Dear design office,

We rent out robots to machine shops and need a six-axis industrial robot arm that loads pallets and castings into machining centres. We'd take 1,500 a year. It must carry 210 kg at a reach of 2,700 mm to the wrist centre, with the load's centre up to 150 mm ahead of the tool flange. Pallets stand all round it, so there can be no dead sector, and between moves it should fold back over itself. The three main axes should reach 100 degrees a second and the wrist axes 150. It should return to a taught point within 0.1 mm.

The flange is ISO 9409-1-125-6-M10, with a tool changer on it. Air and 24 V signals must reach the tool without loose loops that catch on fixtures. Coolant splashes everywhere (IP65), and halls reach 45 °C. Our cells have four M20 floor anchors at the corners of an 820 mm square. Our lifting gear takes 1,500 kg, including whatever the robot stands on. The control cabinet is ours: 400 V three-phase, one motor cable with a size 24B connector and one M23 data cable.

Tenants are rough. Sooner or later someone will run a fully loaded arm at full speed past the end of its turn about the upright axis. We want to be working again after changing a few small parts. Two people must be able to change any motor in the cell and then find that axis's zero there, with no measuring room. Power and signal plugs must not fit each other's sockets.

The maker is a general machine shop. Its portal mills, the only machines it has for big work, have 5.5 kW spindles, and its deburring drum takes nothing over 300 mm.

Regards,
Fleet engineering

# The design

**Ten kilonewton metres at the shoulder**

I start with the weight. 210 kg is 2.06 kN. I put the shoulder (A2) 330 mm out from the upright axis (A1), make the link arm 1,150 long, and place the wrist centre 1,220 ahead of the elbow and 115 above it, which is 1,225 in a straight line. A2 stops 5 degrees above the level, so the true reach is 330 + 1,150 × cos 5° + 1,225 = 2,701 mm.

The load's centre lies 215 + 150 mm beyond the wrist centre, about 2.74 m from A2. That gives 5.6 kN m, and I estimate the arm's own weight at another 5, so A2 has to hold about 10.6 kN m (10.3 with the load right at the flange).

A drive that holds this alone would need twice the rated torque of the 5.5 kN m one I want. So something must pull back. A coil spring is the simple answer. The pull I need rises from 23 to 29 kN over a 228 mm stroke, about 27 N/mm, and a spring that soft would have to be stretched 870 mm before it starts. I choose a hydraulic cylinder with nitrogen accumulators. It pulls between the column's tail and a crank 203 mm from A2. The rod-side area is 1,417 mm² (52 piston, 30 rod), so 208 bar gives 29.5 kN. On the 197 mm lever with the arm out, that is 5.8 kN m. The motor keeps 4.8 of its 5.5.

A fast move in the heat takes the gas to about 282 bar, and a disc bursts at 330. At that pressure the barrel's thinnest wetted wall, 5.3 mm under the thread, sees about 33 × 26 / 5.3 = 160 MPa in S355.

**One link arm, and motors kept behind the elbow**

A parallelogram would let the A3 motor sit low. But it locks when its bars line up, so the elbow gets less than 180 degrees. I want 168 to fold the arm up and 120 the other way to reach back over its own top, 288 in all. So the A3 motor and reducer sit at the elbow, and a single link arm stands on the right of the column, opposite the A2 motor.

A3 carries 2.06 × 1.59 = 3.3 kN m of load and about 1.3 of wrist: 4.6 of its rated 4.9. Three 11 kg motors at the wrist instead of 0.3 m behind the elbow would add 33 × 9.81 × 1.5 = 0.49 kN m and use up that margin. They stay behind, and three shafts run through the forearm. Each is a 40 × 2 tube, 800 long with its welded ends, and has a constant-velocity joint at each end. It whirls at about 8,400 rpm, and its motor turns 6,900 at most, so every shaft is straightened and balanced after welding.

The forearm is cast in aluminium A356-T6, because the same walls in iron would weigh 2.6 times as much out where it counts. Base, column, link arm, wrist body and fork are ductile iron. As a box of 258 × 118 with 13 mm walls, the slim part of the link arm sees about 25 MPa in bending at A2's peak of 14 kN m, before torsion.

**Drives**

All six axes use cycloidal reducers, for stiffness and little play. Two motor sizes cover them, which suits a rental store: 26 N m for A1 to A3 and 9 N m for the wrist. At A1 the ratio is 57 × 108 / 24 = 256.5. So 26 N m gives 6.7 kN m before losses, of which I count 4.9, and 120 degrees a second needs 5,130 rpm of the 5,500 allowed. A5 has to hold 2.06 × 0.365 = 0.75 kN m and is rated at 1.2. Six M10 screws at 43 kN hold the tool by friction: 6 × 43 × 0.15 × 0.0625 = 2.4 kN m, against A6's peak of 1.95.

**More than one turn**

No dead sector means ±185 degrees at A1, so a fixed stop can't work: the arm would meet it before it had gone round. A dog on the column instead pushes a trailing stop along a pin in the base, 70 mm either way, up to a buffer.

Stretched out with full load at 120 degrees a second, the robot carries 6.3 kJ. If a 15 mm buffer gave its whole thickness, the mean force would still be 420 kN. So behind each buffer stands a mild steel sleeve that folds at about 170 kN over 36 mm. Two 20 mm dowels take the blow at the dog and spare the reducer's screws. After a crash the shop changes a sleeve and a buffer, and the pin if it has bent. It also dresses the dog's tip, which meets the stop on its corner.

The cables must survive the same turn. Led round the outside, they would wrap. So the A1 motor stands 165 mm behind the axis and drives a hollow reducer, and a tube of 120 bore carries hoses and leads up the middle.

**Hoses, plugs and splashes**

The wrist draws up to 450 mm of tool hose. Left slack, that is exactly the loop the customer fears. I let the hose slide through a guide on the forearm and a return spring, which pulls with 119 to 320 N. A thinner hose takes the wiring over the elbow. No wire enters the wrist.

Each motor has an M23 power plug and an M17 signal plug, so they can't be swapped. The customer's two cables end at a sealed box on the base, which also holds the resolver board.

**Making and building it**

At 1,500 a year, sand castings suit these closed, curved bodies; welding them up would take far more labour. A 5.5 kW spindle asks for little to cut. The milled faces are narrow rings and pads, and the base's roof stays as cast inside, with a spot face under each screw head. I still estimate 13.5 hours on the portal mills per robot, or about 20,000 hours a year, which is several mills' work. Shafts and spur gears are turned from bar or tube. The spur gears are hobbed last and then nitrided, so no quench distorts them. Brackets are laser-cut, and some are folded.

The column gets its cable tube and A1 reducer, and then the base is screwed to them. Link arm and forearm follow. The drive shafts enter through the forearm's open nose, and the wrist motors go on to back them. The wrist, with its A4 drive built on a bench, slides on along two studs, and its splines find the joints by themselves. Then come the fork and the A3 motor, whose shaft passes between the three drive shafts. Counterbalance, wiring and hoses come last.

For service, each motor comes off by four screws. A gauge pin dropping into a V notch finds zero at A1, A2, A3 and A5. A4 and A6 have marks, which pick the motor's turn.

**Against the brief**

The stronger sleeve, the braces and the shaft catches I ask for below aren't in the model that follows yet, and it can't be released without them.

- Reach 2,701 mm: met. 210 kg at 150 mm: met by calculation for holding at A2 and A5, but not shown at A3, which has only 6% to spare, on estimated masses. Forearm and wrist must be weighed, and made lighter if they load it with more than 1.6 kN m; fatigue of the castings is to be tested.
- No dead sector: met, ±185 degrees. Folding back: met; as drawn, the wrist centre stands 0.83 m from A1.
- Speed: met, at least 112 (main) and 172 (wrist) degrees a second. Motors hold rated torque only to about 40% of top speed.
- Return within 0.1 mm: to be tested. One arc minute at A1 is 0.79 mm at full reach, so points must be approached from the same side.
- Flange, tool changer, air and signals: met, by six M10 on a 125 mm circle and a hose with air and a 24 V lead. No loose loops: to be tested. The spring takes up the last length, but the hoses still arch freely at the shoulder and the elbow and curl beside the forearm. Where one catches, it needs another clamp.
- IP65: to be tested. The box's gasket has only 3.2 mm of land on the side walls, which need a lip if it leaks.
- 45 °C: met by the counterbalance, which is reckoned at 55; to be tested for motors and gears.
- Anchors: their places are met, by a 940 mm square plate drilled at 820; the pull on them in an emergency stop must still be worked out and put to the customer. Mass: met, about 1,310 kg with plate and tool changer.
- 400 V and both connectors: met. Plugs that can't be swapped: met; the M23 data plug has 17 poles and fits no motor's socket of 6.
- Crash at A1: missed so far. With the motor's rotor counted I estimate 8.6 kJ. Sleeve and buffer take that only if the sleeve folds at some 230 kN instead of 170. That puts 230 × 0.28 / (4 × 0.58) = 28 kN of shear on each anchor. So the sleeve needs a thicker wall, to be found by crushing samples, with 12 / 0.28 = 43 kN in hand for a drive that still pushes at its peak of 12 kN m. The dog, its dowels, the base's lugs, the anchors and the A1 reducer must be reckoned again at the samples' highest force: the rotor's 2.3 of the 8.6 kJ alone put 230 × 0.28 × 2.3 / 8.6 = 17 kN m through the reducer.
- Motor change in the cell: missed so far at A2 and A3, and still to be tested at every axis. The brake comes off with the motor, so the arm must be propped first; A2's gear must be drained, and the tool hose hangs behind the wrist motors. For the propping, A2 and A3 each need a bolt-on brace, still to be worked out. A2's must hold both ways, since without a load the counterbalance's 5.8 kN m outdoes the arm's own 5, and by more still with the elbow folded. Before a wrist motor comes off, the tool must rest on a support.
- Zero in the cell: the notches give it at A1, A2, A3 and A5, but how closely is to be measured, since 0.01 mm at A1's notch, some 280 mm out, is 0.1 mm at full reach. It is also to be tested at A4 and A6. There the angle within the turn depends on how the new motor's resolver sits to its key. Left unknown, it could be half a turn out, which is 180 / 220 = 0.8 degrees at A4. So the wrist motors are ordered with that angle measured to 1 degree and marked on them, for the controller to allow for; the resolver itself stays set to the rotor's magnets. The old motor's mark counts as well as the new one's, so together they can be 2 degrees out. With ratios of 220 at A4 and 155 at A6, that moves a point 365 mm from the axis by 365 × 0.035 / 155 = 0.08 mm at most. The test must also cover a drive shaft that slips a tooth on its spline while the motor is off. One tooth of 17 makes 365 × 0.37 / 155 = 0.9 mm at A6, so each shaft needs a catch that keeps it on its spline.
- 1,500 a year: possible only with several portal mills, whose free hours the maker must still confirm.

Weak spots that stay open: the buffers of A2, A3 and A5 take only an overrun that is already being braked, so a run into them at full speed must be worked out. A4 and A6 have no hard stop, and need one unless the customer, who must still be asked, can do without. With A3 on its upper buffer, the hoses pass the link arm by about 10 mm; if they sway into it, the ducts must move. Large folded sheets don't fit the drum, so a mill breaks their outlines, but it leaves some inner edges square. Those can cut a hand, so the drawings have the shop break them with a hand tool before painting.

design.py (build123d, millimetres) builds the pieces and their assembly, and ends with product, the parts list, where each made piece names the folder of its shop programs. Its other words: bodies: what moves as one, the first standing still; joins: how the copies of a body hold; joints: a tree, each at 0 in the pose drawn; stops: copies that meet at the end of a range; loops: pins that close a linkage; couples: gears, screws, belts and cables; followers: pushed along until they touch; springs: their two ends; cables: drawn only; order: each copy with the way it comes from, and how far; show: about six seconds of the product at work; stands: false if it is held, hung or bolted down; mounted: what a wall, door or bench holds; pushed: stays until it is moved on; yearly: how many are made in a year; spec: the ratings, loads, sizes and flows of such a product; drives: what moves each axis; tools: tool points with their payload. Part 1 of 5:

FILE: design.py
"""Six-axis industrial robot, 210 kg at 2,700 mm, with counterbalance, in-line wrist and dress pack."""
import math
from bisect import bisect
from collections import namedtuple
from functools import cache
from itertools import accumulate

from build123d import *


# Column, link arm, arm and wrist are drawn in side view: X ahead, Y up, Z to the right, where the link arm is.
X, Y, Z = Vector(1, 0, 0), Vector(0, 1, 0), Vector(0, 0, 1)
HERE, FLIP, CUT = Location(), Rot(180, 0, 0), Mode.SUBTRACT


def facing(origin, normal, x_dir=X):
    return Plane(origin, x_dir, normal).location


def polar(radius, angle, x=0, y=0):
    return x + radius * math.cos(math.radians(angle)), y + radius * math.sin(math.radians(angle))


def circle_of(count, pitch_circle, first=0):
    return [polar(pitch_circle / 2, first + 360 * k / count) for k in range(count)]


def corners(x, y):
    return [(x, y), (-x, y), (-x, -y), (x, -y)]


def mirrored(circles):
    return [(x, -y, r) for x, y, r in circles[::-1]]


def stepped(start, *steps, lead=0.5, bore=False, cones=()):
    """(radius, z) along a shaft or bore of steps (diameter, end), with a lead-in on each outer corner; a diameter in `cones` begins with a longer one (from, length)."""
    way, points = -1 if bore else 1, []
    for k, (d, end) in enumerate(steps):
        first, last = (not 0 <= n < len(steps) or way * (d - steps[n][0]) > 2 * lead + 0.2 for n in (k - 1, k + 1))
        small, length = cones[d] if d in cones else (d - 2 * way * lead, lead)
        points += [(small / 2, start), (d / 2, start + length)] if first else [(d / 2, start)]
        points += [(d / 2, end - lead), (d / 2 - way * lead, end)] if last else [(d / 2, end)]
        start = end
    return points


def bored(start, *steps, lead=0.5):
    return stepped(start, *steps, lead=lead, bore=True)


# Standard sizes: ISO 261 pitches, ISO 273 clearance holes, ISO 4762 heads (diameter, key), DIN 6885 keys (height, in shaft, in hub)
PITCH = {3: 0.5, 4: 0.7, 5: 0.8, 6: 1, 8: 1.25, 10: 1.5, 12: 1.75, 16: 2, 20: 2.5}
CLEAR = {3: 3.4, 4: 4.5, 5: 5.5, 6: 6.6, 8: 9, 10: 11, 12: 13.5, 16: 17.5}
HEAD = {3: (5.5, 2.5), 4: (7, 3), 5: (8.5, 4), 6: (10, 5), 8: (13, 6), 10: (16, 8), 12: (18, 10), 16: (24, 14)}
KEY = {5: (5, 3, 2.3), 6: (6, 3.5, 2.8), 10: (8, 5, 3.3)}
CIRCLIP = {12: (11.5, 1), 14: (13.4, 1), 15: (14.3, 1), 32: (30.3, 1.5), 48: (45.5, 1.75)}  # DIN 471: groove, thickness
BORE_CIRCLIP = (28, 29.4, 1.2)  # DIN 472: bore, groove, thickness
CLINCH = {4: (5.4, 7.9), 5: (6.4, 8.7)}  # self-clinching nuts: hole, body
FACE_CORD, GROOVE_WIDE, GROOVE_DEEP = 2, 2.5, 1.55  # O-rings between flat faces are squeezed by 22%
BONDED_SEALS = {8: (8.7, 14, 1), 12: (12.7, 18, 1.5), 18: (18.7, 26, 1.5)}  # thread: bore, outside, thickness
SEAL_LEAD = {80: (75.5, 6), 130: (124.5, 8)}  # DIN 3760: a seal's track begins with a cone of about 20 degrees, from this diameter and so long
SET_SCREW = 8  # the length of the M6 set screws, which get threadlocker
DOWEL_SIZES = {"Dowel": (10, 28), "Small dowel": (6, 16)}  # ISO 2338
# A spigot centres each joint, so its dowel only clocks it: it stands in a radial slot, with this play across and this much room toward either end
SLOT_PLAY, SLOT_ROOM = 0.02, 1
# Keyed hubs and the wrist pinions' rear bearings are warmed and slid on; sleeves, tubes and plates that are pressed in are bedded in retaining compound.
TIGHT, SNUG, PLAY, LEAD_IN, DRAFT, TOOLING_HOLE, CENTRE_HOLE = 0.02, 0.01, 0.06, 0.8, 2, 8, 3

Turned = namedtuple("Turned", "outside inside", defaults=[()])
Holes = namedtuple("Holes", "at spots d depth pitch through pointed", defaults=[0, True, False])
Seat = namedtuple("Seat", "at d depth lead", defaults=[LEAD_IN])
Groove = namedtuple("Groove", "at circles")
Slot = namedtuple("Slot", "at d depth")
Keyseat = namedtuple("Keyseat", "d z width length")
Flats = namedtuple("Flats", "across z0 z1")
Gear = namedtuple("Gear", "module teeth z0 z1")
Sheet = namedtuple("Sheet", "thickness outline flaps windows", defaults=[(), ()])
Flap = namedtuple("Flap", "start end way outline flaps windows", defaults=[(), ()])
Motor = namedtuple("Motor", "square body length cap_d cap flange spigot circle screw shaft reach key")
Reducer = namedtuple("Reducer", "rear_d rear flange_d flange nose_d nose out_d out back pilot_d race input_d collar bore rear_bore")
Clamp = namedtuple("Clamp", "bore outside height")


class Bolting(namedtuple("Bolting", "at spots size length grip")):
    """A set of screws. Their heads bear on the plane `at`, and they pass `grip` of metal before their thread, which gets threadlocker."""

    def seen(self, frame):
        return self._replace(at=frame * self.at)

    def places(self, frame):
        return [frame * self.at * Pos(x, y) for x, y in self.spots]

    def clear(self, skip=0, depth=None):
        return Holes(self.at * Pos(0, 0, -skip), self.spots, CLEAR[self.size], depth or self.grip - skip)

    def sunk(self, depth):
        return Holes(self.at * Pos(0, 0, depth), self.spots, HEAD[self.size][0] + 2, depth, through=False)

    def clinched(self, sheet):
        return Holes(self.at * Pos(0, 0, -self.grip), self.spots, CLINCH[self.size][0], sheet)

    def tapped(self, wall=None):
        pitch = PITCH[self.size]
        return Holes(self.at * Pos(0, 0, -self.grip), self.spots, self.size, wall or self.length - self.grip + 2 * pitch, pitch, bool(wall))


class Dowel(namedtuple("Dowel", "piece at")):
    """A dowel pin, half of it pressed in below the plane `at` and half of it standing in a slot of the piece above, which runs along the plane's x."""

    def seat(self, frame=HERE):
        d, length = DOWEL_SIZES[self.piece]
        return Holes(frame * self.at, [(0, 0)], d, length / 2 + 1, through=False)

    def socket(self, frame=HERE):
        hole = self.seat(frame)
        return Slot(hole.at * FLIP, hole.d, hole.depth)


class Stop(namedtuple("Stop", "radius dog level ends")):
    """Two buffers on a circle, for a dog of this width. Each end is the dog's angle as it touches, and the way it turns."""

    @property
    def top(self):
        return self.level + BUFFER_HIGH / 2

    def buffers(self, frame=HERE):
        """The buffers' seats, which lean with the draft of their lugs."""
        return [frame * Rot(0, 0, angle) * Pos(self.radius, way * (self.dog / 2 + BUFFER_THICK), self.level) * Rot(way * (90 - DRAFT), 0, 0) for angle, way in self.ends]

    def lug_corners(self, end, z, behind=0):
        """The inner and the outer corner of a lug at the height z, at its face or so far behind it."""
        (angle, way), corner = self.ends[end], 6
        spots = [(Rot(0, 0, angle) * Pos(self.radius + x, way * (self.dog / 2 + BUFFER_THICK + max(corner, behind - corner)))).position for x in (-BUFFER_WIDE / 2, BUFFER_WIDE / 2)]
        return [(p.X, p.Y, corner + (self.level - z) * math.tan(math.radians(DRAFT))) for p in spots]

    def dog_outline(self, x, z):
        return [(x + u, v, 6 + (z - self.level) * math.tan(math.radians(DRAFT))) for u, v in corners(BUFFER_WIDE / 2, self.dog / 2 - 6)]


def set_screw_hole(tip, wall):
    """The thread of a set screw, through a wall that lies over its tip."""
    return Holes(tip * Pos(0, 0, wall), [(0, 0)], 6, wall + 0.5, PITCH[6])


def circlip_groove(d, hub, way):
    """(root, from, to) of the groove beside a hub's face."""
    root, thick = CIRCLIP[d]
    return root, *sorted((hub, hub + way * (thick + 0.1)))


SHOULDER_OUT, SHOULDER_UP, LINK_LENGTH, ARM_OFFSET, ARM_LENGTH, FLANGE_OUT = 330, 645, 1150, 115, 1220, 215
BASE_ASKEW, FLOOR_PLATE_THICK = 22, 30
POSE = {"A1": 30, "A2": -129, "A3": 132, "A4": 93, "A5": 115, "A6": 0}
RANGE = {"A1": (-185, 185), "A2": (-140, -5), "A3": (-120, 168), "A4": (-350, 350), "A5": (-125, 125), "A6": (-350, 350)}
SHOULDER, ELBOW, WRIST_POINT = Pos(SHOULDER_OUT, SHOULDER_UP), Pos(LINK_LENGTH, 0), Pos(ARM_LENGTH, ARM_OFFSET)
BASE = Pos(0, 0, FLOOR_PLATE_THICK) * Rot(0, 0, BASE_ASKEW)
COLUMN = BASE * Rot(0, 0, POSE["A1"]) * Rot(90, 0, 0)
LINK = COLUMN * SHOULDER * Rot(0, 0, -POSE["A2"])
ARM = LINK * ELBOW * Rot(0, 0, -POSE["A3"])
WRIST = ARM * WRIST_POINT * Rot(POSE["A4"], 0, 0)
SWIVEL = WRIST * Rot(0, 0, -POSE["A5"])
FLANGE = SWIVEL * Rot(POSE["A6"], 0, 0)

# ---- Servo motors with IEC 60072 flanges FF215 and FF130
MAIN_MOTOR = Motor(190, 172, 250, 116, 30, 16, 180, 215, 12, 32, 58, Keyseat(32, 34, 10, 40))
WRIST_MOTOR = Motor(122, 120, 218, 76, 26, 12, 110, 130, 8, 19, 40, Keyseat(19, 23, 6, 28))
MOTOR_SPIGOT, SOCKET_ASIDE, SOCKET_HEIGHT, PLUG_LENGTH = 4, 22, 16, 44
# The main motors' noses stand in the oil of A1 and A2, so they have a DIN 3760 seal 38x52x7 ahead of their front bearing
MOTOR_SHAFT_SEAL = (MAIN_MOTOR.shaft + 6, 52, -3.5, 3.5)
PLUG_THREADS = {"Motor plug": 23, "Resolver plug": 17}  # M23 for power and brake, M17 for the signals: neither fits the other's socket
MAIN_MOTOR_SCREWS = Bolting(Pos(0, 0, -MAIN_MOTOR.flange) * FLIP, circle_of(4, MAIN_MOTOR.circle, 45), 12, 35, MAIN_MOTOR.flange)
WRIST_MOTOR_SCREWS = Bolting(Pos(0, 0, -WRIST_MOTOR.flange) * FLIP, circle_of(4, WRIST_MOTOR.circle, 45), 8, 25, WRIST_MOTOR.flange)

# ---- Cycloidal reducers; z runs from the case's seat toward the output
A1_GEAR = Reducer(410, 35, 480, 33, 420, 72, 360, 85, -25, 200, 18, 160, 20, 136, 350)  # open at the back: an anvil backs the carrier as its dowel is pressed in
A2_GEAR = Reducer(353, 70, 400, 30, 335, 60, 280, 65, -44, 100, 20, 50, 20, 0, 245)
A3_GEAR = Reducer(284, 63, 340, 25, 288, 50, 240, 55, -53, 100, 15, 50, 15, 0, 50.1)
A4_GEAR = Reducer(86, 8, 220, 55, 178, 92, 150, 97, 8, 72, 9, 52, 50, 38, 52.1)
A5_GEAR = Reducer(200, 0, 200, 14, 160, 67, 128, 72, 10, 68, 10, 36, 30, 36.1, 36.1)
A6_GEAR = Reducer(110, 16, 176, 33, 140, 46, 116, 49, 4, 63, 8, 20, 22, 0, 20.1)
PILOT, O_RING, SQUEEZED = 5, 3, 2.5
RING_FACE, A2_FACE, A3_FACE, A4_BEHIND, A5_FACE, A6_FACE = 290, 75, 105, 340, 132, 148
A1_ON_COLUMN, A1_ON_BASE = facing((0, RING_FACE, 0), -Y), Pos(0, 0, RING_FACE) * FLIP
A2_ON_LINK, A3_ON_ARM = Pos(0, 0, A2_FACE), Pos(0, 0, A3_FACE)
A2_ON_COLUMN, A3_ON_LINK = SHOULDER * A2_ON_LINK, ELBOW * A3_ON_ARM
A4_SEAT, A5_SEAT, A6_SEAT = facing((-A4_BEHIND, 0, 0), X, Y), Pos(0, 0, A5_FACE) * FLIP, facing((A6_FACE, 0, 0), X, Y)
A1_SCREW_SPOTS = circle_of(20, 448, -27)
A1_CASE_SCREWS = Bolting(Pos(0, 0, A1_GEAR.flange), A1_SCREW_SPOTS[4:], 12, 55, A1_GEAR.flange)
A1_DOG_THICK = 30
A1_DOG_SCREWS = Bolting(Pos(0, 0, A1_GEAR.flange + A1_DOG_THICK), A1_SCREW_SPOTS[:4], 12, 90, A1_GEAR.flange + A1_DOG_THICK)
A1_OUTPUT_SCREWS = Bolting(Pos(0, 0, A1_GEAR.out + 37), circle_of(16, 310), 16, 60, 37)
A2_CASE_SCREWS = Bolting(Pos(0, 0, A2_GEAR.flange), circle_of(24, 378), 12, 50, A2_GEAR.flange)
A2_OUTPUT_SCREWS = Bolting(Pos(0, 0, A2_GEAR.out - 94) * FLIP, circle_of(18, 210), 16, 120, 94)
A3_CASE_SCREWS = Bolting(Pos(0, 0, A3_GEAR.flange), circle_of(30, 314), 10, 50, A3_GEAR.flange)
A3_OUTPUT_SCREWS = Bolting(Pos(0, 0, A3_GEAR.out + 32), [polar(102, 120 * g + 15 * k - 37.5) for g in range(3) for k in range(6)], 12, 55, 32)
A4_CASE_SCREWS = Bolting(Pos(0, 0, A4_GEAR.flange), circle_of(12, 200), 10, 70, A4_GEAR.flange)
A4_OUTPUT_SCREWS = Bolting(Pos(0, 0, A4_GEAR.out + 18), circle_of(12, 130, 15), 10, 35, 18)
A5_CASE_SCREWS = Bolting(Pos(0, 0, -5) * FLIP, circle_of(16, 180, 11.25), 8, 35, 5 + A5_GEAR.flange)
A5_OUTPUT_SCREWS = Bolting(Pos(0, 0, A5_GEAR.out - 50) * FLIP, circle_of(12, 100, 15), 10, 65, 50)
A6_CASE_SCREWS = Bolting(Pos(0, 0, A6_GEAR.flange), circle_of(12, 158, 15), 8, 45, A6_GEAR.flange)
A6_OUTPUT_SCREWS = Bolting(Pos(0, 0, A6_GEAR.out + 9), circle_of(12, 100, 15), 8, 20, 9)
# Two hardened dowels are pressed into the column and pass the A1 case and the dog with a third of the screws' play. They line up the screw holes,
# and in a crash they bear before the screws' shanks do: 106 kN each, along the ring
DOG_DOWEL, DOG_DOWEL_PLAY, DOG_DOWEL_SPOTS = (20, 90), 0.5, [polar(225, way * 36) for way in (1, -1)]
DOG_DOWEL_HOLES = Holes(A1_DOG_SCREWS.at, DOG_DOWEL_SPOTS, DOG_DOWEL[0] + DOG_DOWEL_PLAY, A1_DOG_SCREWS.grip)
DOG_DOWEL_SEATS = [Seat(A1_ON_COLUMN * Pos(*spot), DOG_DOWEL[0] - 2 * TIGHT, DOG_DOWEL[1] - A1_DOG_SCREWS.grip + 1) for spot in DOG_DOWEL_SPOTS]
# One dowel clocks each other case and each output to its casting. Its frame lies in the joint, with x radial and z out of the reducer
CASE_DOWELS = {axis: Dowel(piece, Rot(0, 0, angle) * Pos(math.hypot(*screws.spots[0]), 0) * face) for axis, piece, screws, angle, face in (
    ("A2", "Dowel", A2_CASE_SCREWS, 97.5, FLIP), ("A3", "Dowel", A3_CASE_SCREWS, 186, FLIP),
    ("A4", "Small dowel", A4_CASE_SCREWS, 7.5, FLIP), ("A5", "Small dowel", A5_CASE_SCREWS, 0, Pos(0, 0, A5_GEAR.flange)), ("A6", "Small dowel", A6_CASE_SCREWS, 90, FLIP))}
OUTPUT_DOWELS = {axis: Dowel(piece, Rot(0, 0, angle) * Pos(radius, 0, g.out)) for axis, piece, g, radius, angle in (
    ("A1", "Dowel", A1_GEAR, 155, 11.25), ("A2", "Dowel", A2_GEAR, 80, 0), ("A5", "Small dowel", A5_GEAR, 50, 0))}
# Three cases are closed behind their carriers, where no anvil reaches. There the dowel is pressed into the mating piece on the bench, and z points into the carrier
MATE_DOWELS = {axis: Dowel(piece, Rot(0, 0, angle) * Pos(radius, 0, g.out) * FLIP) for axis, piece, g, radius, angle in (
    ("A3", "Dowel", A3_GEAR, 102, 60), ("A4", "Small dowel", A4_GEAR, 65, 0), ("A6", "Small dowel", A6_GEAR, 50, 180))}

# ---- Base: an eight-sided hollow pyramid (height, half across the sides, half across the corners) on four feet
FOOTPRINT, BOLT_WIDE, BOLT_NARROW, FOOT_HEIGHT, BASE_WALL, BASE_ROOF = 754, 340, 260, 35, 18, 173
BASE_LEVELS = [(0, 348, 390), (138, 316, 346), (152, 304, 332), (195, 250, 264)]
BASE_TOP, BASE_BOSS = RING_FACE - A1_GEAR.out, 190
SPOT_FACE = 3  # the roof stays as cast inside, but for a seat under each screw's head
BASE_CEILING = BASE_TOP - A1_OUTPUT_SCREWS.grip - SPOT_FACE
BASE_SPOT_FACES = [Seat(at * Pos(0, 0, SPOT_FACE), HEAD[16][0] + 2, SPOT_FACE, 0) for at in A1_OUTPUT_SCREWS.places(A1_ON_BASE)]
FLOOR_HOLES = Holes(Pos(0, 0, FOOT_HEIGHT), corners(BOLT_WIDE, BOLT_NARROW) + corners(BOLT_NARROW, BOLT_WIDE), 26, FOOT_HEIGHT)
BASE_PIN_HOLES = Holes(Pos(0, 0, FOOT_HEIGHT), corners(305, 305), TOOLING_HOLE, FOOT_HEIGHT)
FOOT = [(BOLT_WIDE, BOLT_NARROW, FOOTPRINT / 2 - BOLT_WIDE), (BOLT_NARROW, BOLT_WIDE, FOOTPRINT / 2 - BOLT_WIDE), (130, 300, 30), (300, 130, 30)]
SOLE, SOLE_HEIGHT = [(x, y, 32) for x, y, _ in FOOT[:2]], 3
BASE_GATE, BASE_GATE_TOP = [(BOLT_NARROW, FOOTPRINT / 2 + y, 17) for y in (-20, 5)], 28  # the stub of the runner, on a far foot
FORK_POCKET = [(x, 88 + y, 22) for x, y in corners(63, 19)]
CABLE_MOUTH = [(x, 82 + y, 20) for x, y in corners(85, 28)]
BOX_FACE, BOX_PAD = -362, [(x, 80 + y, 12) for x, y in corners(138, 68)]
BASE_SEATS = [Seat(Pos(0, 0, BASE_TOP), A1_GEAR.pilot_d, PILOT + SQUEEZED), Seat(Pos(0, 0, BASE_TOP - PILOT - SQUEEZED), 160, 12)]
BASE_THROAT = 142
# The oil of A1 drains from the floor of the reducer's seat, through a rib in the roof
DRAIN_TURN, DRAIN_UP, DRAIN_FROM, DRAIN_TO = Rot(0, 0, 101.25), 184, 89, 284
DRAIN_HOLE = Holes(DRAIN_TURN * facing((DRAIN_TO, 0, DRAIN_UP), X, Y), [(0, 0)], 16, 14, 1.5, False)
DRAIN_WAYS = [Holes(DRAIN_HOLE.at, [(0, 0)], 14.5, DRAIN_TO - DRAIN_FROM, through=False, pointed=True),
              Holes(DRAIN_TURN * BASE_SEATS[1].at, [(DRAIN_FROM + 1, 0)], 10, 12, through=False, pointed=True)]
FLOOR_PLATE = Sheet(FLOOR_PLATE_THICK, [(x, y, 60) for x, y in corners(410, 410)])
FLOOR_PLATE_CHAMFER = 1.5
FLOOR_THREADS = Holes(BASE, FLOOR_HOLES.spots, 24, FLOOR_PLATE_THICK, 3)
ANCHOR_HOLES = Holes(Pos(0, 0, FLOOR_PLATE_THICK), corners(410, 410), 22, FLOOR_PLATE_THICK)

# ---- Junction box: x across, y up from the floor, z away from the base
BOX_ON_BASE, BOX_SHEET, BOX_HALF, BOX_LOW, BOX_HIGH, BOX_DEPTH = facing((BOX_FACE, 0, 0), -X, -Y), 3, 170, 18, 272, 176
MEDIA_HOSE, HARNESS_HOSE, LEADS = 62, 45, (12, 8)  # each motor has a power lead and a resolver lead
# The box is sealed for itself: its sides are welded in all round, the panel lies on a gasket, the cables come in through a split rubber block,
# whose lip is a gasket round the four screws too; these and the earth stud sit on bonded seals, and threadlocker closes the clinch nuts
BOX_SIDE_THICK, GASKET, GASKET_SQUEEZE, ENTRY_FLANGE, ENTRY_HEIGHT = 6, 2, 0.5, 6, 18
SEALED_WALL = BOX_SHEET + BONDED_SEALS[8][2]
BOX_SCREWS = Bolting(Pos(0, 82, SEALED_WALL + ENTRY_FLANGE), corners(128, 30), 8, 25, SEALED_WALL + ENTRY_FLANGE)
ENTRY_OUTLINE, ENTRY_BOSS = [(x, 82 + y, 8) for x, y in corners(137, 50)], 13
ENTRY_WAYS = {"media": (54, 82, MEDIA_HOSE), "harness": (-60, 77, HARNESS_HOSE),  # x, y, d
              **{(axis, k): (x, y - 14 * k, d) for axis, x, y in (("A1", -92, 107), ("A2", -28, 55)) for k, d in enumerate(LEADS)}}
BOX_MIDDLE = (BOX_LOW + BOX_HIGH) / 2
LID_SCREWS = Bolting(Pos(0, BOX_MIDDLE, BOX_DEPTH + GASKET + BOX_SHEET), [(x, y) for x in (-140, 0, 140) for y in (-111, 111)], 5, 12, GASKET + BOX_SHEET)
BOX_SIDES = [Pos(0, BOX_MIDDLE) * Rot(0, 0, angle) * facing((BOX_HALF - BOX_SIDE_THICK, 0, 0), X, Y) for angle in (0, 180)]  # x up or down, y away from the base
SIDE_SCREWS = Bolting(Pos(0, 0, BOX_SIDE_THICK + 0.2 + BOX_SHEET), [(x, 85 + y) for x, y in corners(108, 55)], 5, 12, 0.2 + BOX_SHEET)
MOTOR_SOCKET_AT, DATA_SOCKET_AT, MEDIA_SOCKET_AT, EARTH_AT = (-60, 200), (90, 200), (55, 86), (-120, 70)
DATA_THREAD, MEDIA_THREAD, LOCK_NUT = 25, 75, 6  # EN 60423
SOCKET_SCREWS = Bolting(Pos(*MOTOR_SOCKET_AT, BOX_SHEET + 4), corners(65, 16), 4, 10, 4)  # size 24B bulkhead housing: 130 x 32
BASE_EARTH_STUD, STUD_COLLAR = Bolting(Pos(0, 0, SEALED_WALL), [(-132, 149)], 8, 14, SEALED_WALL), 8
CASE_ON_BOX, CASE_OUTLINE, CASE_HEIGHT, CASE_LID = Pos(0, 198, BOX_SHEET), [(x, y, 7) for x, y in corners(93, 49)], 29, 4  # sealed case of the board
CASE_SCREWS = Bolting(Pos(0, 0, 5), [(-110, 0), (110, 0)], 5, 12, 5)
CASE_LID_SCREWS = Bolting(Pos(0, 0, CASE_HEIGHT + CASE_LID), corners(93, 49), 4, 10, CASE_LID)
BOARD_SIZE, BOARD_IN_CASE = (160, 100, 1.6), Pos(0, 0, 8)  # resolver converter
BOARD_SCREWS = Bolting(Pos(0, 0, BOARD_SIZE[2]), [(x, y) for x in (-75, 0, 75) for y in (-45, 45)], 3, 6, BOARD_SIZE[2])
RESOLVER_SOCKETS, BOARD_INLET = [(x, -34) for x in (-62, -39, -16, 16, 39, 62)], (55, 36)
SPLICE_ON_BOX = Pos(-60, BOX_LOW - BOX_SHEET, 92) * Rot(-90, 0, 0)
SPLICE_SCREWS = Bolting(Pos(0, 0, 5), [(-52, 0), (52, 0)], 5, 12, 5)

# ---- Column. Rows: x, bottom, top, left, right, fullness (right, left)
COLUMN_ROWS = [(-532, 506, 622, -40, 195, (6, 4)), (-460, 494, 626, -58, 195, (6, 4)), (-350, 442, 630, -120, 178, (6, 4)),
               (-200, 380, 640, -190, 158, (6, 4)), (-50, 354, 676, -240, 138, (6, 3.5)), (80, 352, 752, -262, 87, (6, 3.5)),
               (200, 374, 836, -268, 70, (6, 3.5)), (328, 423, 867, -265, 68, (6, 4)), (552, 423, 867, -265, 68, (6, 4))]
COLUMN_ENDS = {"start": (40, "flat"), "end": (222, "boss")}
COLUMN_WALL, DECK, DECK_UNDER, BOWL_MOUTH, A2_BARREL, A2_BARREL_BACK = 14, 402, 378, 336, 208, 36
# Between the windows and the bowl, where the moments of A1 and A2 pass, the wall swells inward by so much at each row
COLUMN_SWELL = [0, 0, 0, 3, 7, 7, 4, 0, 0]
COLUMN_RING = [(0, RING_FACE), (240, RING_FACE), (240, 338), (234, 354), (196, 392), (0, DECK + 14)]
A1_PINION_GEAR, A1_CENTRE_GEAR = Gear(2.5, 24, 42, 72), Gear(2.5, 108, -70, -45)
A1_MOTOR_BEHIND = A1_PINION_GEAR.module * (A1_PINION_GEAR.teeth + A1_CENTRE_GEAR.teeth) / 2
A1_MOTOR_FACE, A1_MOTOR_PAD = 406, 135
# The bulge under the A1 motor stands behind the motor's axis, so the tail's floor keeps its wall round the motor's bay
A1_BULGE, A1_BULGE_BEHIND = [(0, 356), (A1_MOTOR_PAD, 375), (A1_MOTOR_PAD + 12, 440), (0, 452)], 10
A1_MOTOR_LANDS = [(0, 0, MAIN_MOTOR.spigot + 12), *[(x, y, 26) for x, y in MAIN_MOTOR_SCREWS.spots]]  # x, y and diameter of what is faced
A1_MOTOR_ON_COLUMN = facing((-A1_MOTOR_BEHIND, A1_MOTOR_FACE, 0), -Y, Z)
TOP_WINDOW = [(-32, -9, 98), (-32, 13, 98), (-225, 58, 62), (-325, 0, 62), (-325, -20, 62), (-235, -70, 52)]  # x, and across to the left
LEFT_WINDOW, RIGHT_WINDOW = [(-15, 592, 45), (-280, 548, 22), (-75, 500, 36)], [(-170, 520, 45), (-290, 530, 22)]
SIDE_PAD, SIDE_PAD_FACE = [(x - 5, 340 + y, 12) for x, y in corners(62, 10)], 246
COLUMN_CROWN, COLUMN_LEFT = 864, -261  # flats on which the casting lies to be milled
NOTCH_LUG = 260  # the lug for the mastering notch of A1
RING_LUGS, RING_LUG_R, RING_LUG_TOP = [(-100, 240), (100, 240), (-120, -230), (0, NOTCH_LUG)], 18, 320
TAIL_PAD, TAIL_PAD_FACE = [(-476 + x, y - 70, 10) for x, y in corners(14, 68)], 486
COLUMN_SEATS = {"ring": Seat(A1_ON_COLUMN, A1_GEAR.rear_d, 38), "tube": Seat(facing((0, DECK_UNDER, 0), -Y), 130, DECK - DECK_UNDER + 5),
                "motor": Seat(A1_MOTOR_ON_COLUMN * FLIP, MAIN_MOTOR.spigot, 6, 0), "A2": Seat(A2_ON_COLUMN, A2_GEAR.rear_d, A2_FACE - A2_BARREL_BACK + 1)}
TAIL_STEP, TAIL_STEP_ENDS = [(-450 + x, 620 + y, 8) for x, y in corners(19, 4)], (-28, 164)  # the raised land round the two holes on top
TAIL_TOP_HOLES = Holes(facing((-450, 632, 0), Y), [(0, -145), (0, 10)], 12, 26, PITCH[12], False)
TAIL_SMALL_HOLES = Holes(facing((-497, 622, 0), Y), [(0, -28 - 30 * k) for k in range(3)], 6, 24, PITCH[6])
COLUMN_OIL_HOLE = Holes(Pos(45, 342, SIDE_PAD_FACE), [(0, 0)], 16, 14, 1.5, False)
COLUMN_OIL_WAY = Holes(COLUMN_OIL_HOLE.at, COLUMN_OIL_HOLE.spots, 10, 112)
# A1 is filled through the deck, until the oil covers the centre gear and wets the pin of the vent plug
VENT_HOLE, VENT_PIN = Holes(facing((-28, DECK, 82), Y), [(0, 0)], 16, DECK - DECK_UNDER + 4, 1.5), 39
# The tube's lower end runs in the seal under the oil of A1: its track is induction-hardened to 55 HRC and plunge-ground to Ra 0.4
TUBE_TRACK, TUBE_BORE = (130, -8, 24), 120  # diameter, from, to
CABLE_TUBE = Turned(stepped(TUBE_TRACK[1], TUBE_TRACK[::2], (133, 192), (138, 196), (130 + 4 * TIGHT, 224), cones={TUBE_TRACK[0]: SEAL_LEAD[130]}),
                    bored(TUBE_TRACK[1], (TUBE_BORE, 224), lead=1))
# The pinion's F7 bore slides onto the keyed shaft, in retaining compound, so no force passes the motor's bearings.
# A washer and a screw in the shaft's end clamp it against the shaft's shoulder
A1_PINION_BORE, A1_PINION_STEP = MAIN_MOTOR.shaft + 2 * TIGHT, MAIN_MOTOR.reach + 1
A1_PINION_SCREW = Bolting(Pos(0, 0, A1_PINION_STEP + 7), [(0, 0)], 12, 30, 8)
A1_PINION = Turned(stepped(MOTOR_SPIGOT, (48, A1_PINION_GEAR.z0), (65, A1_PINION_GEAR.z1)), bored(MOTOR_SPIGOT, (A1_PINION_BORE, A1_PINION_STEP), (40, A1_PINION_GEAR.z1)))
ADAPTER_THICK, ADAPTER_LENGTH = 28, 38  # between the A2 reducer and its motor
ADAPTER = Turned(stepped(0, (290, ADAPTER_THICK), (A2_GEAR.rear_bore - PLAY, ADAPTER_LENGTH)), bored(0, (MAIN_MOTOR.spigot, 6), (150, ADAPTER_LENGTH)))
ADAPTER_GROOVE = (A2_GEAR.rear_bore - 2 * SQUEEZED, ADAPTER_THICK + 3, ADAPTER_THICK + 7)
ADAPTER_ON_GEAR = Pos(0, 0, -A2_GEAR.rear - ADAPTER_THICK) * Rot(0, 0, 90)
ADAPTER_SCREWS = Bolting(Pos(0, 0, 9) * FLIP, circle_of(8, 268, 22.5), 8, 30, ADAPTER_THICK - 9)
ADAPTER_OIL_HOLES = Holes(FLIP, [(-107, 0), (107, 0)], 16, ADAPTER_LENGTH, 1.5)

# ---- End stops, about two degrees past the controller's limits
# A2 and A3: a dog on the link arm runs into a polyurethane block, which a cast lug backs over its whole face.
OVERRUN, BUFFER_WIDE, BUFFER_HIGH, BUFFER_THICK = 2, 66, 48, 50
A2_STOP = Stop(250, 70, 116, [(-RANGE["A2"][1] - OVERRUN, -1), (OVERRUN - RANGE["A2"][0], 1)])
A3_STOP = Stop(235, 60, 131, [(180 + RANGE["A3"][0] - OVERRUN, -1), (180 + RANGE["A3"][1] + OVERRUN, 1)])
A2_LUG_THICK, A2_WEB_THICK, BUFFER_SCREW = 52, 65, Bolting(Pos(0, 0, 8), [(0, 0)], 8, 20, 8)
# A1 turns more than once round: a dog on the column pushes a trailing stop along a pin in the base, up to one of two buffers
STOP_BEHIND, STOP_UP, STOP_D, STOP_LUG_TOP, STOP_RAIL_TOP, STOP_TRAVEL, A1_BUFFER = 320, 240, 45, 280, 200, 70, (70, 15)
# The buffer bears the drive's own 43 kN. Stretched out with 210 kg at 120 deg/s the robot carries 6.3 kJ: then the mild steel sleeve behind the buffer folds,
# at about 170 kN over 36, and the two take 6.5 kJ. With the motor's rotor it is 8.6 kJ, so the sleeve still needs a thicker wall. Sleeve and buffer are renewed after such a crash
CRUSH_FLANGE, CRUSH_LENGTH, CRUSH_D, CRUSH_BORE = 4, 56, 61, 52
CRUSH_SLEEVE = Turned(stepped(0, (A1_BUFFER[0], CRUSH_FLANGE), (CRUSH_D, CRUSH_LENGTH)), bored(0, (STOP_D + 0.2, CRUSH_FLANGE), (CRUSH_BORE, CRUSH_LENGTH)))
STOP_LUG_AT, STOP_HALF = 187, 211
STOP_ON_BASE, STOP_PIN = facing((-STOP_BEHIND, 0, STOP_UP), -Y), Turned(stepped(-STOP_HALF, (STOP_D, STOP_HALF), lead=2))
STOP_LUG = [(x, STOP_LUG_AT + y, 14) for x, y in ((-347, -19), (-259, -19), (-230, 19), (-347, 19))]
STOP_RAIL = [(x - STOP_BEHIND, y, 4) for x, y in corners(18, STOP_LUG_AT - 25)]
STOP_PIN_PLAY = 1.5  # the lugs are drilled from opposite sides; a set screw in each holds the pin down on the bottom of its hole
STOP_PIN_HOLES = [Holes(Pos(0, 0, STOP_PIN_PLAY / 2) * STOP_ON_BASE * end * Pos(0, 0, STOP_HALF + 2), [(0, 0)], STOP_D + STOP_PIN_PLAY, 60) for end in (HERE, FLIP)]
STOP_LOCKS = [Pos(-STOP_BEHIND, y, STOP_UP + STOP_D / 2) for y in (STOP_LUG_AT, -STOP_LUG_AT)]
STOP_LOCK_HOLES = [set_screw_hole(at, STOP_LUG_TOP - STOP_UP - STOP_D / 2) for at in STOP_LOCKS]
TRAILING_STOP = Sheet(40, [(-30, -32, 6), (49, -32, 6), (49, 18, 6), (0, 0, 36)])
TRAILING_STOP_BORE = Holes(Pos(0, 0, TRAILING_STOP.thickness), [(0, 0)], STOP_D + 0.5, TRAILING_STOP.thickness)
# A5: a buffer on each side of the swivel frame's nose meets a flat of the neck
A5_BUFFER, A5_BUFFER_SUNK, NECK_FLAT, A5_BUFFER_SCREW = (32, 17), 9, 45, Bolting(Pos(0, 0, 4), [(0, 0)], 6, 12, 4)

# ---- Counterbalance; z runs from the rear pivot along the cylinder
# Oil on the rod side pulls with 23 to 34 kN and takes up to 5.8 of the 10.3 kN m on A2. At rest the accumulators hold 1.75 l of nitrogen at 165 bar and 0.15 l of oil;
# the whole stroke adds 0.32 l, which gives 208 bar slowly, 243 bar in a fast move, and 282 bar in a fast move at 55 C.
BALANCER_SPAN, BALANCER_DIP, BALANCER_CRANK, BALANCER_PLANE = 807, 5, 203, 250
REAR_PIVOT = polar(BALANCER_SPAN, 180 + BALANCER_DIP, SHOULDER_OUT, SHOULDER_UP)
PISTON_D, ROD_D, EYE_BEARING, EYE_R, EYE_WIDTH, EYE_NECK = 52, 30, (40, 68, 38), 50, 36, 85
PIN_LENGTH, TAIL_BOSS_FACE, CLEVIS_BACK, CLEVIS_FACE, CLEVIS_GAP = 110, BALANCER_PLANE - EYE_BEARING[2] / 2, 150, 312, 48
REAR_PIN, FRONT_PIN = Pos(*REAR_PIVOT, TAIL_BOSS_FACE + EYE_BEARING[2]), Pos(0, BALANCER_CRANK, CLEVIS_FACE)
PIVOT_PIN = Turned(stepped(0.3 - PIN_LENGTH, (40 - 2 * TIGHT, 0), (76, 8), lead=1))
PIN_SCREWS = Bolting(Pos(0, 0, 8), [(0, -10), (0, 10)], 8, 130, PIN_LENGTH + 8)
REAR_PIN_SEAT, FRONT_PIN_SEAT = Seat(Pos(*REAR_PIVOT, TAIL_BOSS_FACE), 40, PIN_LENGTH - EYE_BEARING[2]), Seat(FRONT_PIN, 40, PIN_LENGTH)
EYE_OUTLINE = [(0, 0, EYE_R), (EYE_NECK, -19, 3), (EYE_NECK, 19, 3)]  # as cast; the neck is faced
EYE_BORE = EYE_BEARING[1] - 2 * TIGHT  # P7
EYE_THREAD = Holes(facing((EYE_NECK, 0, 0), X, Y), [(0, 0)], 24, 36, 2, False)
BARREL_FROM, BARREL_TO, HEAD_FROM, HEAD_LENGTH, ROD_LENGTH, PISTON_LENGTH = 114, 412, 395, 60, 365, 36
# The cap is turned, by up to half a turn either way, until its eye stands square to the head; a slotted nut on the barrel then locks it
CAP_FLOOR, CAP_END, BARREL_THREAD, BARREL_NUT, ROD_SPIGOT = BARREL_FROM - 1.5, BARREL_FROM + 26, 65, (85, 12), 11
BARREL_THREAD_LENGTH = CAP_END - BARREL_FROM + BARREL_NUT[1] + 3
# Eyes and piston are tightened against their shoulders by flats and pin holes, with threadlocker, and a set screw locks each
ROD_FLATS, CAP_FLATS = Flats(24, ROD_LENGTH - 27, ROD_LENGTH - 12), Flats(55, EYE_NECK - 1, EYE_NECK + 12)
PISTON_PIN_HOLES = Holes(Pos(0, 0, -PISTON_LENGTH) * FLIP, [(0, -18), (0, 18)], 6, 8, through=False)
EYE_LOCK, PISTON_LOCK = Pos(EYE_NECK - 20, 0, 12), facing((10, 0, 9 - PISTON_LENGTH), X, Y)
EYE_LOCK_HOLE, PISTON_LOCK_HOLE = set_screw_hole(EYE_LOCK, EYE_WIDTH / 2 - 12), set_screw_hole(PISTON_LOCK, PISTON_D / 2 - 10)
CYLINDER_CAP = Turned(stepped(EYE_NECK - 30, (24, EYE_NECK), (60, BARREL_FROM - 16), (80, CAP_END), lead=1),
                      [(0, CAP_FLOOR), (BARREL_THREAD / 2, CAP_FLOOR), (BARREL_THREAD / 2, CAP_END - 1), (BARREL_THREAD / 2 + 1, CAP_END)])
BREATHER_PORT = Holes(facing((0, -40, BARREL_FROM - 8), -Y), [(0, 0)], 5, 8, PITCH[5], False)  # vents the air behind the piston
AIR_WAYS = [Holes(BREATHER_PORT.at, BREATHER_PORT.spots, 3, 20), Holes(Pos(0, 0, CAP_FLOOR), [(0, -20)], 4, 8.5)]
CYLINDER_BARREL = Turned(stepped(BARREL_FROM, (BARREL_THREAD, BARREL_FROM + BARREL_THREAD_LENGTH + 4), (70, BARREL_TO), lead=1), bored(BARREL_FROM, (PISTON_D, BARREL_TO), lead=1))
PISTON_ROD = Turned(stepped(1 - PISTON_LENGTH, (20, -ROD_SPIGOT), (24 - PLAY, 0), (ROD_D, ROD_LENGTH), (24, ROD_LENGTH + 30), lead=1))
ROD_RELIEFS, CAP_RELIEFS = [(17.7, -ROD_SPIGOT - 3.5, -ROD_SPIGOT), (21, ROD_LENGTH, ROD_LENGTH + 4)], [(21, EYE_NECK - 4, EYE_NECK), (BARREL_THREAD + 1, CAP_FLOOR + 0.5, CAP_FLOOR + 4.5)]  # DIN 76
PISTON = Turned(stepped(-PISTON_LENGTH, (PISTON_D - 0.1, 0), lead=1), [(10, -PISTON_LENGTH), (10, -ROD_SPIGOT - 1), (12, -ROD_SPIGOT - 1), (12, -0.6), (12.6, 0)])
PISTON_GROOVE, ROD_GROOVE = (44, -18, -12), (21, -7, -4)
HEAD_OUTLINE = [(28, -14, 20), (28, 14, 20), (22, 122, 6), (-22, 122, 6), (0, 0, 48), (-22, -122, 6), (22, -122, 6)]
HEAD_SEATS = [Seat(FLIP, 70.2, BARREL_TO - HEAD_FROM), Seat(Pos(0, 0, BARREL_TO - HEAD_FROM) * FLIP, 44, 18),
              Seat(Pos(0, 0, HEAD_LENGTH), 42, 20), Seat(Pos(0, 0, HEAD_LENGTH - 20), 32, 6, 0)]
ACCUMULATOR_PORTS = Holes(FLIP, [(0, -108), (0, 108)], 18, 16, 1.5, False)
GALLERY_HEIGHT, GALLERY_D = 26, 8  # oil way from the rod side to both accumulators
GALLERY_PORTS = {fitting: Holes(facing(way * out + Z * GALLERY_HEIGHT, way, aside), [(0, 0)], 12, 10, 1.5, False)
                 for fitting, way, out, aside in (("Burst disc", Y, 128, X), ("Pressure gauge", -Y, 128, X), ("Filling valve", X, 48, Y))}
OIL_WAYS = [Holes(FLIP, ACCUMULATOR_PORTS.spots, 6, GALLERY_HEIGHT - 1),
            *[Holes(port.at, port.spots, GALLERY_D, math.hypot(port.at.position.X, port.at.position.Y) - 20) for port in GALLERY_PORTS.values()]]
# The bellows is clipped to the gland's nose and, by a cuff whose bead lies in a groove, to the rod's end, which draws it out; a wiper in the nose guards the rod seal
GLAND_NOSE, WIPER, CUFF_D, CUFF_LENGTH, BELLOWS_FOLDS, BELLOWS_RADII = 24, (38, 5), 36, 10, 12, (19, 32)
CUFF_GROOVE = (ROD_D - 1.6, ROD_LENGTH - 6.5, ROD_LENGTH - 3.5)
GLAND = Turned(stepped(-12, (42 - PLAY, 0), (80, 10), (44, GLAND_NOSE)), bored(-12, (ROD_D + PLAY, GLAND_NOSE - WIPER[1]), (WIPER[0], GLAND_NOSE)))
GLAND_SCREWS = Bolting(Pos(0, 0, 10), circle_of(4, 62, 45), 8, 20, 10)

# ---- Link arm. Rows: x, front, back, inner, outer, fullness (outer, inner)
LINK_ROWS = [(-45, -192, 184, 146, 320, (5, 6)), (120, -184, 176, 146, 316, (5, 6)), (350, -150, 142, 148, 303, (5, 6)),
             (600, -130, 122, 152, 286, (5, 6)), (800, -132, 126, 158, 276, (5, 6)), (1000, -156, 154, 163, 268, (5, 6)),
             (1148, -170, 170, 164, 266, (6, 6)), (1320, -170, 170, 164, 266, (6, 6))]
LINK_ENDS = {"start": (40, "flat"), "end": (170, "boss")}
LINK_PARTING, LINK_WALL, LINK_HOLLOW_TO, SCOOP_R, SCOOP_FLOOR = 182, 13, 985, 120, 287
# At the shoulder the hollow narrows and ends in round corners, so that the end wall and both side walls stand on the disc
LINK_HOLLOW = [(400, 180, 100), (70, 50, 100), (70, -50, 100), (400, -180, 100), (LINK_LENGTH, 0, 250)]
LINK_FOOT, LINK_HEAD = A2_FACE + A2_GEAR.out, A3_FACE + A3_GEAR.out
DISH_FLOOR = LINK_HEAD + A3_OUTPUT_SCREWS.grip
LINK_DISC = [(0, LINK_FOOT), (166, LINK_FOOT), (168, LINK_PARTING), (160, 189), (0, 189)]
GATE_PAD = [(x - 158, y, 4) for x, y in corners(8, 26)]
LINK_HEAD_PAD = [(0, LINK_HEAD), (128, LINK_HEAD), (130, 178), (0, 178)]
ELBOW_DISH = [(0, DISH_FLOOR), (120, DISH_FLOOR), (120, DISH_FLOOR + 3), (126, DISH_FLOOR + 5), (130, DISH_FLOOR + 12), (140, 275), (0, 275)]
CLEVIS, CLEVIS_SLOT = [(0, BALANCER_CRANK, 55), (20, 120, 35), (130, 125, 35)], [(0, BALANCER_CRANK, 62), (170, 250, 60), (-90, 250, 90)]
HOSE_MOUTH, ELBOW_MOUTH = [(x, 232 + y, 28) for x, y in corners(50, 6)], [(x, 225 + y, 22) for x, y in corners(25, 4)]
ELBOW_LUG_ANGLES = (-62, 36)
ELBOW_LUGS = [[(*polar(166, a - 8, LINK_LENGTH), 20), (*polar(166, a + 8, LINK_LENGTH), 20)] for a in ELBOW_LUG_ANGLES]
LINK_PILOTS = [Seat(Pos(0, 0, LINK_FOOT) * FLIP, A2_GEAR.pilot_d, PILOT + 1), Seat(ELBOW * Pos(0, 0, LINK_HEAD) * FLIP, A3_GEAR.pilot_d, PILOT + 1)]
LINK_SEAL = Groove(LINK_PILOTS[0].at, [(0, 0, 128)])  # round the output screws, whose holes are open to the oil of A2
SHOULDER_CLAMP, ELBOW_CLAMP, LINK_BRACKET_AT = Pos(25, 0, 324) * Rot(0, 0, 20), Pos(1120, 0, DISH_FLOOR), Pos(790, 0, 281)
LINK_EARTH_SCREW = Bolting(ELBOW_CLAMP, [(-20, 62)], 8, 12, 0)
LINK_SPARE_BOSSES, LINK_SPARE_FACE = [(150, -84), (225, -84), (330, 88)], 319
LINK_SPARE_HOLES = [Holes(Pos(0, 0, LINK_SPARE_FACE), LINK_SPARE_BOSSES, 8, 9, PITCH[8], False), Holes(LINK_BRACKET_AT, [(-52, -36), (-52, -6)], 10, 10, PITCH[10], False),
                    Holes(ELBOW * Pos(0, 0, 212), [polar(177, a + b) for a in ELBOW_LUG_ANGLES for b in (-9, -4.5, 4.5, 9)], 6, 10, PITCH[6], False)]

# ---- Arm. Rows: x, bottom, top, left, right, fullness
ARM_ROWS = [(-196, -122, 208, -176, 70, (4.5, 4.5)), (-110, -146, 226, -160, 76, (4.5, 4.5)), (0, -160, 231, -158, 82, (4, 4.5)),
            (170, -130, 231, -140, 99, (3, 3.5)), (400, -62, 229, -120, 110, (2.5, 2.5)), (620, -10, 227, -112, 112, (2.1, 2.1)),
            (760, 6, 224, -109, 109, (2, 2))]
ARM_WALL, ARM_BACK, ARM_BACK_WALL, A3_BARREL, A3_BARREL_BACK = 12, -205, 24, 172, 66
HOUSING_LENGTH, NOSE_D, NOSE_LENGTH, NOSE_BORE = 100, 224, 45, 170
ARM_NOSE = ARM_LENGTH - A4_BEHIND - HOUSING_LENGTH
MOTOR_PLATE = [(-118, 64, 12), (-118, -120, 12), (-40, -180, 12), (100, -180, 12), (204, -110, 12), (204, 20, 12), (158, 64, 12)]  # up, right
WRIST_MOTORS = {"A4": (82, 0, Y * -1), "A5": (-60, 0, Z), "A6": (28, -124, Y * -1)}  # up, right, and the way the housing is turned
WRIST_MOTOR_ON_ARM = {axis: facing((ARM_BACK, y, z), X, turned) for axis, (y, z, turned) in WRIST_MOTORS.items()}
A3_MOTOR_FACE, A3_MOTOR_WALL, A3_MOTOR_PAD = -164, 20, 126
A3_MOTOR_ON_ARM = Pos(0, 0, A3_MOTOR_FACE) * Rot(0, 0, -90)
ARM_TOP, ARM_RIBS = 246, [(-184, -120, 62), (55, -115, 12), (186, -50, 66), (510, -30, 45)]  # x, left, right

# With A3 on its upper buffer, the hoses that leave these ducts still pass the link arm, its strap and the guide ring by about 10.
HARNESS_DUCT, MEDIA_DUCT, DUCT_RIGHT, DUCT_LEFT, DUCT_WALL = (306, 182, 58), (450, 190, 76), 112, -140, 9  # x, y, bore
ARM_SEATS = {"A3": Seat(A3_ON_ARM, A3_GEAR.rear_d, A3_FACE - A3_BARREL_BACK + 1), "motor": Seat(A3_MOTOR_ON_ARM * FLIP, MAIN_MOTOR.spigot, 6),
             "nose": Seat(facing((ARM_NOSE, ARM_OFFSET, 0), X, Y), 180, 6.2)}
WRIST_MOTOR_SEATS = [Seat(at * FLIP, WRIST_MOTOR.spigot, 5) for at in WRIST_MOTOR_ON_ARM.values()]
DUCT_SEATS = {side: [Seat(Pos(x, y, side) * turn, d, 14) for x, y, d in (HARNESS_DUCT, MEDIA_DUCT)] for side, turn in ((DUCT_RIGHT, HERE), (DUCT_LEFT, FLIP))}
COLLAR_NOTCH = 1.5  # a set screw in the duct's wall holds each collar by a groove
DUCT_SCREWS = [Holes(Pos(x, y, z) * Rot(0, 0, angle) * facing((d / 2 - COLLAR_NOTCH + SET_SCREW, 0, 0), X, Y), [(0, 0)], 6, 7.5, PITCH[6])
               for z in (DUCT_RIGHT - 7, DUCT_LEFT + 7) for (x, y, d), angle in ((HARNESS_DUCT, 135), (MEDIA_DUCT, 45))]
ARM_SPARE_HOLES = Holes(facing((0, ARM_TOP, 0), Y), [(-184, -46), (-184, 4)], 12, 16, PITCH[12], False)
A3_SHAFT_FROM, A3_SHAFT_LENGTH = A3_MOTOR_FACE + MAIN_MOTOR.reach + 2, 190  # across the arm, between the wrist's shafts
A3_SHAFT = Turned(stepped(0, (32 + TIGHT, 44), (34, A3_SHAFT_LENGTH - 46), (32 - PLAY, A3_SHAFT_LENGTH), lead=1))
A3_SHAFT_KEYS = [Keyseat(32, 22, 10, 36), Keyseat(32, A3_SHAFT_LENGTH - 22, 10, 36)]
A3_SLEEVE = Turned(stepped(0, (46, 100)), bored(0, (32, 100)))
# The A3 reducer keeps its own oil behind a seal on its input. With the arm level, its three plugs are filler, level and drain
A3_INPUT_SEAL = (A3_GEAR.input_d, 62, 0, 7)
A3_OIL_HOLES = [Holes(Rot(0, 0, angle) * facing((A3_GEAR.flange_d / 2, 0, A3_GEAR.flange / 2), X, Y), [(0, 0)], 12, 11, 1.5, False) for angle in (90, 150, 270)]
A3_OIL_WAYS = [Holes(hole.at, hole.spots, 8, (A3_GEAR.flange_d - A3_GEAR.out_d) / 2) for hole in A3_OIL_HOLES]

# ---- Wrist input; z runs ahead from the A4 reducer's seat
WHEEL, PINION = Gear(2, 40, 0, 16), Gear(2, 20, -1, 17)
PINION_CIRCLE = WHEEL.module * (WHEEL.teeth + PINION.teeth) / 2
WRIST_INPUTS = {"A4": (70, -38, 48), "A5": (180, -61, 32), "A6": (-60, -82, 14)}  # pinion's angle, wheel's plane, wheel's bore
PINION_SPOTS = [polar(PINION_CIRCLE, angle) for angle, _, _ in WRIST_INPUTS.values()]
CHAMBER_FRONT, CHAMBER_BACK, PLATE_BACK = -20, -86, -106
WRIST_HOUSING = Turned(stepped(-HOUSING_LENGTH, (NOSE_D, 0), lead=1.5), bored(-HOUSING_LENGTH, (180, CHAMBER_BACK), (170, CHAMBER_FRONT), (58, -9), (A4_GEAR.rear_d, 0)))
HOUSING_POCKETS = [Seat(Pos(x, y, CHAMBER_FRONT) * FLIP, 32 - SNUG, 9) for x, y in PINION_SPOTS]
HOUSING_RELIEFS = [Seat(Pos(x, y, CHAMBER_FRONT + 9) * FLIP, 25, 0.8, 0) for x, y in PINION_SPOTS]
BEARING_PLATE = Turned(stepped(PLATE_BACK, (180 - 2 * PLAY, -HOUSING_LENGTH), (180 + 2 * TIGHT, CHAMBER_BACK)))
# The plate drops into the warmed housing along a dowel, which takes it before its seat does; its bearings are a sliding fit in it.
PLATE_DOWEL_AT, PLATE_DOWEL = Pos(*polar(72, 15)), (12, 100)
PLATE_DOWEL_HOLE = Holes(PLATE_DOWEL_AT * Pos(0, 0, CHAMBER_BACK), [(0, 0)], PLATE_DOWEL[0], CHAMBER_BACK - PLATE_BACK)
HOUSING_DOWEL_HOLE = Holes(PLATE_DOWEL_AT * Pos(0, 0, CHAMBER_FRONT) * FLIP, [(0, 0)], PLATE_DOWEL[0], PLATE_BACK + PLATE_DOWEL[1] - CHAMBER_FRONT + 1, through=False)
# The 6001 locates the centre shaft both ways: each of its rings lies between a shoulder and a circlip, and the shims before and behind the outer ring set the miters' mesh.
# It goes on with the plate, pushed by its inner ring through the bore that a cap then closes.
CENTRE_BEARING, CENTRE_SHIM, END_CAP = (CHAMBER_BACK - 12, CHAMBER_BACK - 4), 0.5, (22, 4)
CENTRE_FLOOR, CENTRE_CLIP = CENTRE_BEARING[0] - CENTRE_SHIM, CENTRE_BEARING[1] + CENTRE_SHIM
PINION_FLOAT = 0.5  # behind each pinion's rear bearing, which floats; the joints' sprung pads hold the pinion on its front bearing
PLATE_POCKETS = [Seat(Pos(x, y, CHAMBER_BACK), 42, 12 + PINION_FLOAT) for x, y in PINION_SPOTS] + [Seat(Pos(0, 0, CHAMBER_BACK), BORE_CIRCLIP[0], CHAMBER_BACK - CENTRE_FLOOR)]
PLATE_BORES = [Seat(Pos(x, y, CHAMBER_BACK - 12), 35, 9) for x, y in PINION_SPOTS] + [Seat(Pos(0, 0, CENTRE_FLOOR), END_CAP[0], CENTRE_FLOOR - PLATE_BACK + 0.5, 0)]
PLATE_GROOVE = (BORE_CIRCLIP[1], CENTRE_CLIP, CENTRE_CLIP + BORE_CIRCLIP[2] + 0.1)
PLATE_OIL_HOLES = Holes(Pos(0, 0, PLATE_BACK) * FLIP, [polar(62, 125), polar(62, -120)], 16, CHAMBER_BACK - PLATE_BACK, 1.5)  # for flushing on the bench
HOUSING_OIL_HOLES = [Holes(facing((way * NOSE_D / 2, 0, -55), X * way, Z), [(0, 0)], 16, 28, 1.5) for way in (1, -1)]  # fill and drain
WRIST_SCREWS = Bolting(Pos(0, 0, A4_GEAR.flange), circle_of(12, 200, 15), 10, 180, A4_GEAR.flange + HOUSING_LENGTH)
HOUSING_DOWEL = Dowel("Dowel", Pos(100, 0, -HOUSING_LENGTH) * FLIP)
WHEEL_KEY, PINION_JOURNALS, PINION_NECK = 5, (20 + SNUG, 15 + SNUG), PLATE_BACK - 2
# Each drive shaft is a tube 40 x 2 with welded ends: it would whirl at 8,400 rpm, and its motor turns 6,900 at most.
# After welding it is straightened to 0.1 of run-out and balanced on its journals to ISO 21940 G 6.3.
# It has a sealed constant-velocity joint at each end. The cups slide onto the motor's keyed shaft and the pinion's splined one until these bottom in them,
# and a sprung pad in each cup bears on the ball, so the shaft has no end float.
CUP_D, CUP_BORE, CUP_BALL, BALL_HUB, DRIVE_SHAFT_LENGTH, TUBE_FROM = 44, WRIST_MOTOR.reach - MOTOR_SPIGOT, 57, 31, 800, 38
BALL_R, BALL_STEM, CUP_NOSE_R, JOINT_BALL_D, JOINT_BALLS = 11, 13, 20, 7, circle_of(6, 24)
# Until wrist and motors are on, the cups rest in a guide in the arm's nose and in the throats of its back wall. The motors go on first, one at a time, while a hand
# in the open nose turns and holds the shaft. They then back the shafts as the wrist slides on, along two long studs in its screw holes: each pinion's cone finds
# its cup's funnel from 6 off centre, where the guide leaves 0.5, and the cup's pointed teeth turn the spline into step. The spline slides with 0.1 of play.
SPLINE, SPLINE_NECK, SPLINE_CONE, SPLINE_POINT, SPLINE_MOUTH = Gear(1, 17, 0, 26), 14, 5, 4, Seat(FLIP, 20, 6, 3)
THROAT, CRADLE, GUIDE_D, GUIDE_THICK, GUIDE_DEPTH = CUP_D + 2, CUP_D + 1, 176, 20, 38
WRIST_MOTOR_THROATS = [Seat(at * Pos(0, 0, 5) * FLIP, THROAT, ARM_BACK_WALL - 4) for at in WRIST_MOTOR_ON_ARM.values()]
GUIDE_SEAT, GUIDE_ON_ARM = Seat(ARM_SEATS["nose"].at, GUIDE_D, GUIDE_DEPTH, 0), ARM_SEATS["nose"].at * Pos(0, 0, -GUIDE_DEPTH)
SHAFT_GUIDE = Turned(stepped(0, (GUIDE_D - 2 * PLAY, GUIDE_THICK), lead=1), bored(0, (50, GUIDE_THICK)))
GUIDE_CRADLES = [Seat(Pos(x, y) * FLIP, CRADLE, GUIDE_THICK + 0.5, 1.5) for x, y in PINION_SPOTS]
GUIDE_LOCK = Rot(0, 0, -120) * facing((GUIDE_D / 2 - 3, 0, GUIDE_THICK / 2), X, Y)
GUIDE_NOTCH, GUIDE_LOCK_HOLE = Holes(GUIDE_LOCK * Pos(0, 0, 3), [(0, 0)], 6.1, 3, through=False), set_screw_hole(GUIDE_ON_ARM * GUIDE_LOCK * Pos(0, 0, 3), (NOSE_D - GUIDE_D) / 2)
TUBE_TO = DRIVE_SHAFT_LENGTH - TUBE_FROM
TUBE_MOUTH = [(18.8, 0), (18.5, 0.3), (18.5, 15), (18, 17)]  # radius, depth
DRIVE_SHAFT = Turned(stepped(TUBE_FROM, (40, TUBE_TO), lead=0.3), [(r, TUBE_FROM + z) for r, z in TUBE_MOUTH] + [(r, TUBE_TO - z) for r, z in TUBE_MOUTH[::-1]])
SHAFT_END, SHAFT_END_KEY = Turned(stepped(0, (16 + TIGHT, 30), (22, 32), (40, TUBE_FROM), (37 + 2 * TIGHT, TUBE_FROM + 14))), Keyseat(16, 15, 5, 25)

# ---- Wrist body and its shafts; z is measured from the wrist point
# Module, teeth, face, bore, hub from, hub to, hub d. The middle pair, ahead of the side gears, carries 2.33 times the torque of the small one.
BIG_MITER, MIDDLE_MITER, SMALL_MITER = (2.5, 25, 8, 32, 30, 48, 46), (2, 23, 11, 14, 15, 29, 38), (2, 20, 9, 14, 15, 29, 24)
NECK_D, NECK_CORE, NECK_BORE, NECK_BACK, NECK_SHOULDER = 100, 65, 68, A4_GEAR.out - A4_BEHIND, -100
HEAD_RIGHT, HEAD_LEFT, TRUNNION_SPIGOT = A5_FACE - A5_GEAR.out, -62, 52
WRIST_NECK = [(0, NECK_BACK), (85, NECK_BACK), (85, NECK_BACK + 14), (81, NECK_BACK + 18), (56, NECK_BACK + 18), (56, NECK_BACK + 46), (NECK_D / 2, -160), (NECK_D / 2 - 2, 0), (0, 0)]
WRIST_HEAD = [(52, HEAD_LEFT), (55, -30), (56, 12), (63, 40), (64, HEAD_RIGHT)]  # radius and z along its flank
